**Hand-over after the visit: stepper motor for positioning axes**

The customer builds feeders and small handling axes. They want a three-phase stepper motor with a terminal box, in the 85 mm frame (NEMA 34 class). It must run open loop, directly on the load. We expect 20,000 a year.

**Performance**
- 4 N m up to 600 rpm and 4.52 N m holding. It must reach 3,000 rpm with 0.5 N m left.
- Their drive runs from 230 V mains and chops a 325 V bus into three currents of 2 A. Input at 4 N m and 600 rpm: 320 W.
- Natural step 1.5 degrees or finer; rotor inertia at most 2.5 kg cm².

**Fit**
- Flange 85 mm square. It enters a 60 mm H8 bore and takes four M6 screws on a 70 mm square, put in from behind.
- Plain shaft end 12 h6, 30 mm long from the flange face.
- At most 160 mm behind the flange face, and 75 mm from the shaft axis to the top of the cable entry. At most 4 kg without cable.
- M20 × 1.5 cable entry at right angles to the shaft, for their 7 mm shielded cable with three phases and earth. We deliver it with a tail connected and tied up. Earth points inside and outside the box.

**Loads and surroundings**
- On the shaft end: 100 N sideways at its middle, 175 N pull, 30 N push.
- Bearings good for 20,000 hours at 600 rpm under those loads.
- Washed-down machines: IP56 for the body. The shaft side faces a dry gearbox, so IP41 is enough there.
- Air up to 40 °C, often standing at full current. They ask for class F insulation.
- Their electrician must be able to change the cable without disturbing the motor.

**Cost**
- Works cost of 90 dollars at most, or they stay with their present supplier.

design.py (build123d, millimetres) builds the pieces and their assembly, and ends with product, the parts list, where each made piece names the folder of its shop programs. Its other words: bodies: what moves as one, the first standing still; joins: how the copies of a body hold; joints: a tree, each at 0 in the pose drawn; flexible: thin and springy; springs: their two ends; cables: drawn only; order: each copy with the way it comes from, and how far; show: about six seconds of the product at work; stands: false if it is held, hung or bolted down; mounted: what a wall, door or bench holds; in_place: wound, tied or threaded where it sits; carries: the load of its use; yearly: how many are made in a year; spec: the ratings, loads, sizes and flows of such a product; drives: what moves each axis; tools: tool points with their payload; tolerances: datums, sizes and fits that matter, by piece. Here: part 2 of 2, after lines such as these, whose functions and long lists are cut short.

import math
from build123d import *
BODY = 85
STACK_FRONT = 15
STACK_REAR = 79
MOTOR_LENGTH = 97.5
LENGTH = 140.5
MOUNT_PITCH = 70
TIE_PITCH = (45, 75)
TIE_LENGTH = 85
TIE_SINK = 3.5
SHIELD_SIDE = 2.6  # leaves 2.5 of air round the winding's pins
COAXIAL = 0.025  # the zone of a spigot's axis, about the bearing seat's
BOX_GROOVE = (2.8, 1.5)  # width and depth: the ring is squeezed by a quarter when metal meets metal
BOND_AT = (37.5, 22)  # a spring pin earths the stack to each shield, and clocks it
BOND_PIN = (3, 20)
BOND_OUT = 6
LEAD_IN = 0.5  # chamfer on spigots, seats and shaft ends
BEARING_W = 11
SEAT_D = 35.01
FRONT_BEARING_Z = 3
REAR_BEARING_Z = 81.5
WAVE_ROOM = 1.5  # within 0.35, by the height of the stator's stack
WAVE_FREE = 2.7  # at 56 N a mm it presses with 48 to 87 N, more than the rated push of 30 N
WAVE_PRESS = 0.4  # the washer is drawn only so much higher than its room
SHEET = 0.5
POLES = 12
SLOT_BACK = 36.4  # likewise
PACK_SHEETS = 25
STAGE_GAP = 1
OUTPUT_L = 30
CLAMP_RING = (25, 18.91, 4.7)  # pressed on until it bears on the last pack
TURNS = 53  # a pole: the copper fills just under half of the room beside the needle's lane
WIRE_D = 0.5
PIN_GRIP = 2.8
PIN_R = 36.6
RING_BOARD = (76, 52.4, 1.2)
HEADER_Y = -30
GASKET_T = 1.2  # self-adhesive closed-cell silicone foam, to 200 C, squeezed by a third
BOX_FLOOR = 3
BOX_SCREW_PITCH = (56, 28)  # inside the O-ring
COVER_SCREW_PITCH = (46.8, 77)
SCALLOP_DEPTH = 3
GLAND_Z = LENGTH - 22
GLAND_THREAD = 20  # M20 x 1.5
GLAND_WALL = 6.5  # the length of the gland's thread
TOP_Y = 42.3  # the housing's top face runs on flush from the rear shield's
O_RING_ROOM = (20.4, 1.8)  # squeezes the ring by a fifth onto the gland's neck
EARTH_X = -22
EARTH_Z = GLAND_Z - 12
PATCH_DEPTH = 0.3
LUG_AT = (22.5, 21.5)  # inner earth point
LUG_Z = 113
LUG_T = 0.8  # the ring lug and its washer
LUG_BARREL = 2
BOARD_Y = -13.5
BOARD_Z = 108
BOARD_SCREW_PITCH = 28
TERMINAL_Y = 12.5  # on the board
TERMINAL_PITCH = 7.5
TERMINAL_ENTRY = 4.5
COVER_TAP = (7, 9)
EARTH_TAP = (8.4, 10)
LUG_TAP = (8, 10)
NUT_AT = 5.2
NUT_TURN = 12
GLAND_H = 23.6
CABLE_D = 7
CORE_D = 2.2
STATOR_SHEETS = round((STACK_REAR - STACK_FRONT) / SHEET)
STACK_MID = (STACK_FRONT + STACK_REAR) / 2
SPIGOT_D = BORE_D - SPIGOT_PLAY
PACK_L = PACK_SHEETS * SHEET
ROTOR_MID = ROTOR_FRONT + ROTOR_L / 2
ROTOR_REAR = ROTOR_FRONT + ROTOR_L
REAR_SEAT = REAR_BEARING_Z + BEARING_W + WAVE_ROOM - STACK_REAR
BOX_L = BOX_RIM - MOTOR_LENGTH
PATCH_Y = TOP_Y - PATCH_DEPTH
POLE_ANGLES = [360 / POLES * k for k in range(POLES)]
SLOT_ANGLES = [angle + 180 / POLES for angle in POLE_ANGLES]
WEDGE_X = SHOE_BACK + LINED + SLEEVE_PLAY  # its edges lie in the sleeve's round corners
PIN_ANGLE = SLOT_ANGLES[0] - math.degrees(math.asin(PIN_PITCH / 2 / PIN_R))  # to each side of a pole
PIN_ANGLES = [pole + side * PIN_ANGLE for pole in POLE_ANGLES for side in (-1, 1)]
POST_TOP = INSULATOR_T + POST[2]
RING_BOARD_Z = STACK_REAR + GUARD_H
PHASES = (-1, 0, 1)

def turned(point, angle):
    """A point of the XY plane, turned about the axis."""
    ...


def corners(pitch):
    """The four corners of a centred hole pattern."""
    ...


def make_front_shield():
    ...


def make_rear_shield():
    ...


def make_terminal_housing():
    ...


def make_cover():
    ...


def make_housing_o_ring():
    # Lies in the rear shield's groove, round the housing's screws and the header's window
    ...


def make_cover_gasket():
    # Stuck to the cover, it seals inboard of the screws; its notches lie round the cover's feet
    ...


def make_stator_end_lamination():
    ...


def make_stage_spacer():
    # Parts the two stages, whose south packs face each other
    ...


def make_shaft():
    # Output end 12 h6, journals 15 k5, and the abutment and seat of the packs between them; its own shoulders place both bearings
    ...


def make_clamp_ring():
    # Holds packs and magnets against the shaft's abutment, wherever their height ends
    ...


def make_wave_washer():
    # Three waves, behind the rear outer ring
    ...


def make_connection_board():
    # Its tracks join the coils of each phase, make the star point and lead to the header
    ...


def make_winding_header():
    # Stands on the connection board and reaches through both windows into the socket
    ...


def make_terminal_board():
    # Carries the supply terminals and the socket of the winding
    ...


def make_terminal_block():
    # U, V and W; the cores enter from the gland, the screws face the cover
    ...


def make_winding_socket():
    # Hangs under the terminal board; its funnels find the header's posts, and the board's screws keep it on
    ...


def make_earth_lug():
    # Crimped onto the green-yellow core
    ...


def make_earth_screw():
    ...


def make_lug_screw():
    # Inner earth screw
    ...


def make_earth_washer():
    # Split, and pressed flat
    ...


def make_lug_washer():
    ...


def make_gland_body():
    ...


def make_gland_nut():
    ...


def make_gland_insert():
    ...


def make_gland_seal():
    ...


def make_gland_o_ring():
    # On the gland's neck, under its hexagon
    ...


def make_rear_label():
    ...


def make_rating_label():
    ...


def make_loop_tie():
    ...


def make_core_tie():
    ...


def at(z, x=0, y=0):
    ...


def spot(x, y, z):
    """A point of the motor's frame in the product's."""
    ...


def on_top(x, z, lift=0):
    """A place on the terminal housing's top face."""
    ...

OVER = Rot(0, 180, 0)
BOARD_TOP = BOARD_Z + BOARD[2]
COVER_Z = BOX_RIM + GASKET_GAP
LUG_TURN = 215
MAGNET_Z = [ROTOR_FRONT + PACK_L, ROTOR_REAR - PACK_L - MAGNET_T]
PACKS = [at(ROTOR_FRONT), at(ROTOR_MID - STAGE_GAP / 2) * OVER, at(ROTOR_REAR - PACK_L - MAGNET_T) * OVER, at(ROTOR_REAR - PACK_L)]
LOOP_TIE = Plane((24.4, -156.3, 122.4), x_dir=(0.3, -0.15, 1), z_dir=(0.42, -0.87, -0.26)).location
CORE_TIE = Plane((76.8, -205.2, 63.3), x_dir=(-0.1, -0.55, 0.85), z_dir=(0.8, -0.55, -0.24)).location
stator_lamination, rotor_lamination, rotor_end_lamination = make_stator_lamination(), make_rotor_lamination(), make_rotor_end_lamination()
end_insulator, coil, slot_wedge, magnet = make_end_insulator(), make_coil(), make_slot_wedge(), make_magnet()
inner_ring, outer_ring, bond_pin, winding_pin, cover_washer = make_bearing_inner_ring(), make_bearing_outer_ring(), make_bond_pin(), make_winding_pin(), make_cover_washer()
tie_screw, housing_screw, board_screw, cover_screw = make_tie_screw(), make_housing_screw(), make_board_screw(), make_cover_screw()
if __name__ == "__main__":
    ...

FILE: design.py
    cover_seats = [at(LENGTH - SCALLOP_DEPTH, x, y) for x, y in corners(COVER_SCREW_PITCH)]
    assembly = Compound(children=[
        at(0) * make_front_shield(),  # Front shield-1
        at(STACK_REAR) * make_rear_shield(),  # Rear shield-1
        *[at(STACK_FRONT + SHEET * k) * stator_lamination for k in range(STATOR_SHEETS - 1)],  # Stator lamination
        at(STACK_REAR - SHEET) * make_stator_end_lamination(),  # Stator end lamination-1
        at(STACK_FRONT) * OVER * end_insulator,  # End insulator-1
        at(STACK_REAR) * end_insulator,  # End insulator-2
        *[at(STACK_MID) * Rot(0, 0, angle) * coil for angle in POLE_ANGLES],  # Coil
        *[at(STACK_MID) * Rot(0, 0, angle) * Pos(WEDGE_X, 0) * Rot(0, 90, 0) * slot_wedge for angle in SLOT_ANGLES],  # Slot wedge
        *[at(STACK_REAR + POST_TOP - PIN_GRIP, *turned((PIN_R, 0), angle)) * winding_pin for angle in PIN_ANGLES],  # Winding pin
        at(RING_BOARD_Z) * make_connection_board(),  # Connection board-1
        at(RING_BOARD_Z + RING_BOARD[2], 0, HEADER_Y) * make_winding_header(),  # Winding header-1
        *[at(z, *BOND_AT) * bond_pin for z in (STACK_FRONT - BOND_OUT, STACK_REAR + BOND_OUT - BOND_PIN[1])],  # Bond pin
        at(0) * make_shaft(),  # Shaft-1
        *[pack * Pos(0, 0, SHEET * k) * rotor_lamination for pack in PACKS for k in range(PACK_SHEETS - 1)],  # Rotor lamination
        *[pack * Pos(0, 0, PACK_L - SHEET) * rotor_end_lamination for pack in PACKS],  # Rotor end lamination
        *[at(z) * magnet for z in MAGNET_Z],  # Magnet
        at(ROTOR_MID - STAGE_GAP / 2) * make_stage_spacer(),  # Stage spacer-1
        at(ROTOR_REAR) * make_clamp_ring(),  # Clamp ring-1
        *[at(z) * inner_ring for z in (FRONT_BEARING_Z, REAR_BEARING_Z)],  # Bearing inner ring
        *[at(z) * outer_ring for z in (FRONT_BEARING_Z, REAR_BEARING_Z)],  # Bearing outer ring
        at(REAR_BEARING_Z + BEARING_W - WAVE_PRESS / 2) * make_wave_washer(),  # Wave washer-1
        *[at(TIE_SINK, x, y) * OVER * tie_screw for x, y in corners(TIE_PITCH)],  # Tie screw
        at(MOTOR_LENGTH - BOX_GROOVE[1] / 2) * make_housing_o_ring(),  # Housing O-ring-1
        at(MOTOR_LENGTH) * make_terminal_housing(),  # Terminal housing-1
        *[at(MOTOR_LENGTH + BOX_FLOOR, x, y) * housing_screw for x, y in corners(BOX_SCREW_PITCH)],  # Housing screw
        at(BOARD_Z, 0, BOARD_Y) * make_terminal_board(),  # Terminal board-1
        at(BOARD_TOP, 0, BOARD_Y + TERMINAL_Y) * make_terminal_block(),  # Terminal block-1
        at(BOARD_Z, 0, HEADER_Y) * make_winding_socket(),  # Winding socket-1
        *[at(BOARD_TOP, side * BOARD_SCREW_PITCH / 2, BOARD_Y) * board_screw for side in (-1, 1)],  # Board screw
        at(LUG_Z, *LUG_AT) * Rot(0, 0, LUG_TURN) * make_earth_lug(),  # Earth lug-1
        at(LUG_Z + LUG_T, *LUG_AT) * make_lug_washer(),  # Lug washer-1
        at(LUG_Z + 2 * LUG_T, *LUG_AT) * make_lug_screw(),  # Lug screw-1
        on_top(EARTH_X, EARTH_Z, -PATCH_DEPTH) * make_earth_washer(),  # Earth washer-1
        on_top(EARTH_X, EARTH_Z, 1 - PATCH_DEPTH) * make_earth_screw(),  # Earth screw-1
        on_top(0, GLAND_Z, -O_RING_ROOM[1] / 2) * make_gland_o_ring(),  # Gland O-ring-1
        on_top(0, GLAND_Z) * make_gland_body(),  # Gland body-1
        on_top(0, GLAND_Z) * make_gland_insert(),  # Gland insert-1
        on_top(0, GLAND_Z) * make_gland_seal(),  # Gland seal-1
        on_top(0, GLAND_Z, NUT_AT) * Rot(0, 0, NUT_TURN + 30) * make_gland_nut(),  # Gland nut-1
        at(COVER_Z - GASKET_T) * make_cover_gasket(),  # Cover gasket-1
        at(COVER_Z) * make_cover(),  # Cover-1
        *[seat * cover_washer for seat in cover_seats[1::2]],  # Cover washer
        *[seat * Pos(0, 0, 0.5 * (k % 2)) * cover_screw for k, seat in enumerate(cover_seats)],  # Cover screw
        at(LENGTH, 33, -1) * make_rear_label(),  # Rear label-1
        at(STACK_MID, BODY / 2) * Rot(0, 90, 0) * make_rating_label(),  # Rating label-1
        LOOP_TIE * make_loop_tie(),  # Loop tie-1
        CORE_TIE * make_core_tie(),  # Core tie-1
    ])


def named(piece, count, first=1):
    return [f"{piece}-{k}" for k in range(first, first + count)]


def chain(copies, join):
    return [[a, b, join] for a, b in zip(copies, copies[1:])]


def put(copies, way, travel):
    return {"put": [copies] if isinstance(copies, str) else copies, "from": way, "travel": travel}


def stacked(sheets, way):
    """Sheets are stacked onto their end sheet, each pressing its dimples into the one before."""
    return [{"put": [sheets[-1]]}, *[put(sheet, way, 2) for sheet in reversed(sheets[:-1])]]


def male(d, pitch, length, top=0):
    return [{"male": True, "d": d, "pitch": pitch, "from": [0, 0, top], "to": [0, 0, -length]}]


def female(d, pitch, mouth, way, depth):
    return {"male": False, "d": d, "pitch": pitch, "from": list(mouth), "to": [round(m + w * depth, 2) for m, w in zip(mouth, way)]}


def cable(d, finish, points):
    return {"d": d, "finish": finish, "through": [["frame", list(point)] for point in points]}


def sheath(d, finish, start=0, end=None):
    """A stretch of the supply cable. Sleeve and foil share its points and headings, and so its curve."""
    headings = [Vector(b) - Vector(a) for a, b in zip([SHEATH[0], *SHEATH], [*SHEATH[1:], SHEATH[-1]])]
    through = [["frame", list(point), [round(v, 2) for v in heading.normalized()]] for point, heading in zip(SHEATH, headings)]
    return {"d": d, "finish": finish, "through": through[start:end]}


def shield_fits(face, inward):
    """The bands that centre the rotor in the stator's bore. face: the z of a shield's stator face; inward: the way along z into the shield."""
    spigot, seat = [0, 0, face - inward * LEAD_IN], [round(SEAT_D / 2, 3), 0, face + inward * BEARING_W / 2]
    return {"datums": [[BODY / 2 - SHIELD_SIDE / 2, 0, face], seat, [*BOND_AT, face + inward * BOND_OUT / 2]],
            "features": [{"at": seat, "size": "JS6"}, {"at": spigot, "d": SPIGOT_D, "size": "js6", "position": COAXIAL}]}


def polar(r, angle, z):
    return spot(*turned((r, 0), angle), z)


FRONT, REAR, TOP = [0, 1, 0], [0, -1, 0], [0, 0, 1]
stator_sheets = named("Stator lamination", STATOR_SHEETS - 1) + ["Stator end lamination-1"]
rotor_packs = [named("Rotor lamination", PACK_SHEETS - 1, 1 + k * (PACK_SHEETS - 1)) + [f"Rotor end lamination-{k + 1}"] for k in range(4)]
rotor_sheets = [sheet for pack in rotor_packs for sheet in pack]
rotor_rings = named("Magnet", 2) + ["Stage spacer-1"]
winding_pins = named("Winding pin", 2 * POLES)
BONDED_SHEETS = round((BOND_PIN[1] - BOND_OUT) / SHEET) - 1
HOUSING_THREADS = [
    *[female(3, 0.5, (x, y, BOX_L), (0, 0, -1), COVER_TAP[0]) for x, y in corners(COVER_SCREW_PITCH)],
    *[female(3, 0.5, (side * BOARD_SCREW_PITCH / 2, BOARD_Y, 0), (0, 0, 1), BOARD_Z - MOTOR_LENGTH) for side in (-1, 1)],
    female(4, 0.7, (*LUG_AT, LUG_Z - MOTOR_LENGTH), (0, 0, -1), LUG_TAP[0]),
    female(5, 0.8, (EARTH_X, PATCH_Y, EARTH_Z - MOTOR_LENGTH), (0, -1, 0), EARTH_TAP[0]),
    female(GLAND_THREAD, 1.5, (0, TOP_Y - O_RING_ROOM[1], GLAND_Z - MOTOR_LENGTH), (0, -1, 0), GLAND_WALL - O_RING_ROOM[1]),
]
BEARING = "ball bearing 6202-2Z/C3, 15 x 35 x 11, shielded, greased for life for -30 to 150 C"
GLAND = "EMC cable gland M20 x 1.5, nickel-plated brass, for 6 to 12 mm cable, IP68"

# The supply cable: out of the gland, twice round through its tie, and on to the drive
SHEATH = [spot(0, 33, GLAND_Z), spot(0, 48, GLAND_Z), spot(0, TOP_Y + GLAND_H, GLAND_Z), (2, -120.5, 119), (9, -128, 128), (19, -141, 129), (26, -156, 126),
          (32, -181, 122), (41, -200, 109), (50, -208, 92), (63, -205, 68), (76, -188, 45), (85, -163, 29), (84, -124, 29), (73, -103, 42), (55, -93, 66), (42, -99, 86),
          (29, -116, 104), (21, -138, 118), (21, -157, 121), (27, -174, 110), (35, -183, 90), (47, -180, 54), (59, -165, 24), (67, -145, 7), (72, -117, 5), (72, -93, 14),
          (62, -76, 33), (50, -71, 58), (39, -80, 83), (32, -102, 106), (26, -130, 120), (26, -154, 119), (31, -164, 111), (40, -170, 101), (49, -173, 95), (63, -179, 87)]
PHASE_ENDS = [[(64, -178, 87), (68, -184.5, 84.5), (69.5, -192.5, 80), (67, -198.5, 73), (69.5, -202.5, 67), (76.5, -206.5, 63.5), (85, -211, 61.5), (93.5, -214.5, 61)],
              [(63.5, -177.5, 85.5), (68.5, -182.5, 82.5), (70.5, -190.5, 76.5), (69.5, -197.5, 70.5), (72, -201.5, 66.5), (77.5, -204.5, 64.5), (86, -209, 62.5), (95.5, -213.5, 61.5)],
              [(62, -179.5, 86), (65.5, -186.5, 83), (68, -191.5, 77.5), (69.5, -195.5, 69), (72, -200, 64.5), (77, -204.5, 62), (86, -208.5, 60.5), (95, -212.5, 60)]]
EARTH_END = [(62.5, -180.5, 88), (65.5, -189.5, 86.5), (67, -194.5, 80), (68, -194, 70.5), (71, -200, 63), (78, -207, 57), (85, -211, 53.5), (89.5, -214, 52.5), (90.5, -215.5, 49)]


def phase_core(side):
    """From the end of the sheath into the terminal block."""
    x, z, entry = side * TERMINAL_PITCH, GLAND_Z - (0.3 if side else 1.8), BOARD_TOP + TERMINAL_ENTRY
    y = BOARD_Y + TERMINAL_Y
    return [spot(side * 1.9, 33, z), spot(side * 2.3, 27, z - 0.3), spot(x * 0.65, 18, (z + entry) / 2), spot(x, y + 9, entry + 0.1), spot(x, y + 5, entry), spot(x, y + 0.3, entry)]


def earth_core():
    """From the end of the sheath, in a loop that makes it the longest core, into the ring lug."""
    barrel = [spot(*(c + v for c, v in zip(LUG_AT, turned((reach, 0), LUG_TURN))), LUG_Z + LUG_BARREL) for reach in (12, 7)]
    return [spot(0, 33, GLAND_Z + 1.8), spot(-1.5, 27, GLAND_Z + 5), spot(-2, 19, GLAND_Z + 6), spot(2, 13, GLAND_Z + 3), spot(7.5, 12.7, GLAND_Z - 1.5), *barrel]


def coil_end(pole, side):
    """From a coil's outer layer onto its pin."""
    z = STACK_REAR + POST_TOP + WIRE_D
    return [polar(SLOT_BACK - 2, pole + side * (PIN_ANGLE - 3), z - WIRE_D), polar(PIN_R, pole + side * PIN_ANGLE, z)]


product = {
    "name": "Three-phase stepper motor, 85 mm frame, 4 N m, with terminal box",
    "yearly": 20000,
    "pieces": {
        "Front shield": {"folder": "front_shield", "material": "aluminium A380", "finish": "black paint"},
        "Rear shield": {"folder": "rear_shield", "material": "aluminium A380", "finish": "black paint"},
        "Terminal housing": {"folder": "terminal_housing", "material": "aluminium A380", "finish": "black paint", "threads": HOUSING_THREADS},
        "Cover": {"folder": "cover", "material": "aluminium A380", "finish": "black paint"},
        # The sheets are only stamped: the stack is honed and painted outside as one, and the packs are ground on their shaft
        "Stator lamination": {"folder": "stator_lamination", "material": "electrical steel M400-50A", "finish": "black paint"},
        "Stator end lamination": {"folder": "stator_end_lamination", "material": "electrical steel M400-50A", "finish": "black paint"},
        "Rotor lamination": {"folder": "rotor_lamination", "material": "electrical steel M400-50A", "finish": "steel"},
        "Rotor end lamination": {"folder": "rotor_end_lamination", "material": "electrical steel M400-50A", "finish": "steel"},
        "Shaft": {"folder": "shaft", "material": "stainless steel 303", "finish": "stainless steel"},
        "Stage spacer": {"folder": "stage_spacer", "material": "aluminium 5052-H32", "finish": "aluminium"},
        "Clamp ring": {"folder": "clamp_ring", "material": "aluminium 6061-T6", "finish": "aluminium"},
        "End insulator": {"folder": "end_insulator", "material": "PA46 V0, heat-stabilised", "finish": "#e8e0c8 plastic"},
        "Slot wedge": {"folder": "slot_wedge", "material": "PET film faced with aramid", "finish": "white plastic"},
        "Cover gasket": {"folder": "cover_gasket", "material": "foam", "finish": "black rubber"},
        "Terminal board": {"folder": "terminal_board", "material": "FR4", "finish": "green plastic"},
        "Connection board": {"folder": "connection_board", "material": "FR4", "finish": "green plastic"},
        "Coil": {"bought": f"enamelled copper wire {WIRE_D} mm, grade 2, class F, {TURNS} turns wound on the pole, 2 A", "material": "copper", "finish": "copper", "grams": 15.1},
        "Winding pin": {"bought": "tinned terminal pin 1 x 9 with knurled foot, 5 A", "material": "brass", "finish": "tin", "grams": 0.06},
        "Bond pin": {"bought": "slotted spring pin ISO 8752 3x20, stainless", "material": "stainless steel", "finish": "stainless steel", "grams": 0.7},
        "Magnet": {"bought": "NdFeB ring magnet 44 x 19.1 x 3, N35SH, oriented axially", "material": "NdFeB", "finish": "nickel", "grams": 28},
        "Bearing inner ring": {"bought": BEARING, "material": "steel", "finish": "steel"},
        "Bearing outer ring": {"bought": BEARING, "material": "steel", "finish": "steel"},
        "Wave washer": {"bought": f"wave spring washer 34.2 x 28 x 0.4 for bearing 6202, free height {WAVE_FREE}, 67 N at {WAVE_ROOM}", "material": "spring steel", "finish": "blackened steel", "grams": 1, "flexible": True},
        "Tie screw": {"bought": "six-lobe pan head tie screw M4x85, 8.8, head 7 x 3, with locking patch", "material": "steel", "finish": "zinc steel", "grams": 8, "threads": male(4, 0.7, TIE_LENGTH, 25 - TIE_LENGTH)},
        "Cover screw": {"bought": "six-lobe pan head screw ISO 14583 M3x8", "material": "steel", "finish": "zinc steel", "grams": 0.8, "threads": male(3, 0.5, 8)},
        "Housing screw": {"bought": "socket cap screw ISO 4762 M3x8, 8.8, with locking patch", "material": "steel", "finish": "zinc steel", "grams": 0.8, "threads": male(3, 0.5, 8)},
        "Board screw": {"bought": "pan head screw ISO 7045 M3x8, with locking patch", "material": "steel", "finish": "zinc steel", "grams": 0.8, "threads": male(3, 0.5, 8)},
        "Lug screw": {"bought": "ISO7045 M4x8"},
        "Earth screw": {"bought": "ISO7045 M5x8", "finish": "zinc steel"},
        "Earth washer": {"bought": "captive lock washer 5.1 x 9.2 x 1", "material": "steel", "finish": "zinc steel", "grams": 0.3},
        "Lug washer": {"bought": "captive lock washer 4.1 x 8 x 0.8", "material": "steel", "finish": "zinc steel", "grams": 0.2},
        "Cover washer": {"bought": "captive contact washer 3.1 x 6.6 x 0.5", "material": "steel", "finish": "zinc steel", "grams": 0.1},
        "Earth lug": {"bought": "crimp ring lug M4 for 1.5 mm2", "material": "copper", "finish": "tin", "grams": 0.7},
        "Terminal block": {"bought": "screw terminal block, 3 ways, 7.5 mm pitch, 500 V 15 A, to 120 C", "material": "PA6", "finish": "grey plastic", "grams": 4},
        "Winding header": {"bought": "board-to-board power connector Samtec HPW, plug with 3 gold-plated contacts, 5.08 mm pitch, 850 V 16 A, to 125 C", "material": "PBT", "finish": "black plastic", "grams": 1.3},
        "Winding socket": {"bought": "board-to-board power connector Samtec HPF, socket with 3 gold-plated contacts, 5.08 mm pitch, 850 V 16 A, to 125 C", "material": "PBT", "finish": "black plastic", "grams": 1.2},
        "Gland body": {"bought": GLAND, "material": "brass", "finish": "nickel", "grams": 20, "threads": male(GLAND_THREAD, 1.5, GLAND_WALL, -O_RING_ROOM[1])},
        "Gland nut": {"bought": GLAND, "material": "brass", "finish": "nickel", "grams": 14},
        "Gland insert": {"bought": GLAND, "material": "PA6", "finish": "grey plastic", "grams": 1},
        "Gland seal": {"bought": GLAND, "material": "rubber", "finish": "black rubber", "grams": 0.5},
        "Housing O-ring": {"bought": "ORING 74x2"},
        "Gland O-ring": {"bought": "ORING 18x1.5"},
        "Rear label": {"bought": "self-adhesive film label 12 x 19", "material": "PET", "finish": "#333136 plastic", "grams": 0.03},
        "Rating label": {"bought": "self-adhesive polyester rating label 50 x 35", "material": "PET", "finish": "light grey plastic", "grams": 0.2},
        "Loop tie": {"bought": "cable tie 4.8 mm", "material": "PA6", "finish": "#f0e8dc plastic", "grams": 0.8},
        "Core tie": {"bought": "cable tie 2.5 mm", "material": "PA6", "finish": "black plastic", "grams": 0.2},
    },
    "bodies": {
        "frame": ["Front shield-1"],
        "rotor": ["Shaft-1", *rotor_sheets, *rotor_rings, "Clamp ring-1", *named("Bearing inner ring", 2)],
    },
    "joins": [
        *chain(stator_sheets, "crimp"),  # here and in the packs: interlock dimples, pressed into each other in the die
        *[join for pack in rotor_packs for join in chain(pack, "crimp")],
        *[[copy, "Shaft-1", "glue"] for copy in rotor_sheets + rotor_rings],
        *[[copy, "Shaft-1", "press"] for copy in ["Clamp ring-1", *named("Bearing inner ring", 2)]],
        *[["Bond pin-1", copy, "press"] for copy in ["Front shield-1", *stator_sheets[:BONDED_SHEETS]]],
        *[["Bond pin-2", copy, "press"] for copy in ["Rear shield-1", *stator_sheets[-BONDED_SHEETS:]]],
        *[[pin, "End insulator-2", "press"] for pin in winding_pins],
        *[[copy, "Connection board-1", "solder"] for copy in [*winding_pins, "Winding header-1"]],
        *[[coil, insulator, "glue"] for coil in named("Coil", POLES) for insulator in named("End insulator", 2)],  # the winding's baked varnish
        *[[wedge, coil, "glue"] for wedge, coil in zip(named("Slot wedge", POLES), named("Coil", POLES))],  # the same varnish
        ["Terminal block-1", "Terminal board-1", "solder"],
        ["Winding socket-1", "Terminal board-1", "solder"],
        ["Winding header-1", "Winding socket-1", "press"],  # the contacts grip the posts
        ["Cover gasket-1", "Cover-1", "glue"],  # the foam's adhesive back
        ["Rear label-1", "Cover-1", "glue"],
        ["Rating label-1", stator_sheets[STATOR_SHEETS // 2], "glue"],
    ],
    "joints": [{"name": "rotor", "type": "hinge", "on": "frame", "moves": "rotor", "at": spot(0, 0, 0), "axis": FRONT}],
    # Both outer rings slide in their seats. The wave washer holds the rotor against the front shoulder, which takes the 175 N of pull;
    # under a harder push than its own it goes flat and stops the rotor, 1.9 before the packs reach the rear spigot.
    "springs": [{"copy": "Wave washer-1", "from": ["frame", spot(0, 0, STACK_REAR + REAR_SEAT)], "to": ["frame", spot(0, 0, REAR_BEARING_Z + BEARING_W)]}],
    # Direct drive by all twelve coils and four packs: three phases of 2 A give 4 N m, which fades from 600 rpm on, to 0.6 N m at 3000 rpm.
    # Fifty teeth give 1.2 degrees a step; the rotor's inertia is 2.2 kg cm2.
    "drives": [{"joint": "rotor", "by": ["Coil-1", "Rotor lamination-1"], "rated": 4, "peak": 4.52, "speed": 18000, "brake": False}],
    "tools": [{"on": "Shaft-1", "at": spot(0, 0, -OUTPUT_L / 2), "payload_kg": 10}],  # the shaft's rated radial load of 100 N
    # Supply: one rail, the 325 V bus of the stepper drive in its cabinet, chopped into three phases of 2 A rms, 2.8 A peak.
    # U, V and W: black cores, terminal block (500 V 15 A), tracks, socket and header (850 V 16 A), connection board, four coils in series, star point.
    # Earth: green-yellow core to the ring lug; the braid ends in the gland; a second earth screw lies outside.
    # From the housing it runs over the bare joint faces into the rear shield, and by the spring pins into the stack, whose dimples join bare cut edges, and the front shield.
    # No brake, encoder, sensor or fan is fitted; the drive holds the fuse and the current limit, and the stop circuit cuts its output stage.
    "cables": [
        sheath(CABLE_D, "#97979d plastic"),
        sheath(CABLE_D + 0.6, "black rubber", -4, -1),
        sheath(CABLE_D + 0.9, "copper", -2),
        *[cable(CORE_D, "black plastic", end) for end in PHASE_ENDS],
        cable(CORE_D, "#a8c020 plastic", EARTH_END),
        *[cable(CORE_D, "black plastic", phase_core(side)) for side in PHASES],
        cable(CORE_D, "#a8c020 plastic", earth_core()),
        *[cable(WIRE_D, "copper", coil_end(pole, side)) for pole in POLE_ANGLES for side in (-1, 1)],
    ],

    "order": [
        {"group": "connection", "steps": [{"put": ["Connection board-1"]}, put("Winding header-1", REAR, 5)]},
        {"group": "stator", "steps": [
            *stacked(stator_sheets, FRONT),
            # Stacked to its height, the core is honed in one pass
            put("End insulator-1", FRONT, 40),
            put("End insulator-2", REAR, 40),
            put(winding_pins, REAR, 10),
            {"put": named("Coil", POLES), "in_place": "wound"},
            put(named("Slot wedge", POLES), FRONT, 75),
            # Soldered and varnished, the winding is tested through its header; the bore and the stack's end faces are kept free of varnish
            put("@connection", REAR, 10),
            put("Bond pin-1", FRONT, 20),
            put("Bond pin-2", REAR, 20)]},
        *[{"group": f"pack {k + 1}", "steps": stacked(pack, REAR if k in (1, 2) else FRONT)} for k, pack in enumerate(rotor_packs)],
        {"group": "rotor", "steps": [
            {"put": ["Shaft-1"]},
            *[put(copy, REAR, 85) for copy in ("@pack 1", "Magnet-1", "@pack 2", "Stage spacer-1", "@pack 3", "Magnet-2", "@pack 4", "Clamp ring-1")],
            # Once the adhesive has cured, the packs are ground between the shaft's centres, true to its journals
            put(["Bearing inner ring-1", "Bearing outer ring-1"], FRONT, 50),
            put(["Bearing inner ring-2", "Bearing outer ring-2"], REAR, 20)]},
        {"group": "board", "steps": [{"put": ["Terminal board-1"]}, put("Terminal block-1", REAR, 10), put("Winding socket-1", FRONT, 10)]},
        {"group": "lid", "steps": [{"put": ["Cover-1"]}, put("Cover gasket-1", FRONT, 10)]},
        {"group": "gland", "steps": [{"put": ["Gland body-1", "Gland insert-1", "Gland seal-1", "Gland nut-1"]}, put("Gland O-ring-1", [0, 0, -1], 10)]},
        {"put": ["Rear shield-1"]},
        put("Wave washer-1", FRONT, 25),
        # Sealant on both ends of the varnished stack closes the body to IP56
        put("@stator", FRONT, 35),
        # Magnetised north, south, south, north, the rotor goes in between two centres, the rear one on a mandrel through the rear shield
        put("@rotor", FRONT, 95),
        put("Front shield-1", FRONT, 55),
        put(named("Tie screw", 4), FRONT, 95),
        put("Housing O-ring-1", REAR, 10),
        put("Terminal housing-1", REAR, 10),
        put(named("Housing screw", 4), REAR, 50),
        # The board plugs itself onto the header; its posts let it on one way only
        put("@board", REAR, 40),
        put(named("Board screw", 2), REAR, 40),
        put("@gland", TOP, 15),
        put("Earth washer-1", TOP, 10),
        put("Earth screw-1", TOP, 15),
        put("Earth lug-1", REAR, 30),
        put("Lug washer-1", REAR, 30),
        put("Lug screw-1", REAR, 35),
        put("@lid", REAR, 10),
        put(named("Cover washer", 2), REAR, 10),
        put(named("Cover screw", 4), REAR, 15),
        put("Rear label-1", REAR, 5),
        put("Rating label-1", [1, 0, 0], 5),
        {"put": ["Loop tie-1", "Core tie-1"], "in_place": "tied"},
    ],
    "show": [
        {"move": {"rotor": 90}, "seconds": 0.8},
        {"move": {"rotor": 180}, "seconds": 0.8},
        {"move": {"rotor": 1080}, "seconds": 2.4, "steady": True},
        {"move": {"rotor": 0}, "seconds": 2},
    ],
    "tolerances": {
        "Front shield": shield_fits(STACK_FRONT, -1),
        "Rear shield": shield_fits(0, 1),
        "Clamp ring": {"features": [{"at": [CLAMP_RING[1] / 2, 0, CLAMP_RING[2] / 2], "size": "JS7"}]},
    },
    "stands": False,
    "mounted": ["Front shield-1"],
    "carries": [{"on": ["Shaft-1"], "newtons": 100}],
    "spec": {
        "grams": 3200,
        "volts": 230,
        "watts": 320,  # taken at 4 N m and 600 rpm: 250 leave by the shaft, 50 heat the hot winding and about 20 the iron
        "ip": 41,  # at the shaft passage; the body is IP56
        "mates": [["Front shield-1", f"holes {MOUNT_PITCH}"]],
        "loads": [
            {"on": "Shaft-1", "newtons": 175, "way": FRONT, "at": spot(0, 0, -OUTPUT_L)},
            {"on": "Shaft-1", "newtons": 30, "way": REAR, "at": spot(0, 0, -OUTPUT_L)},
            {"joint": "rotor", "newton_metres": 4.52},
        ],
    },
}
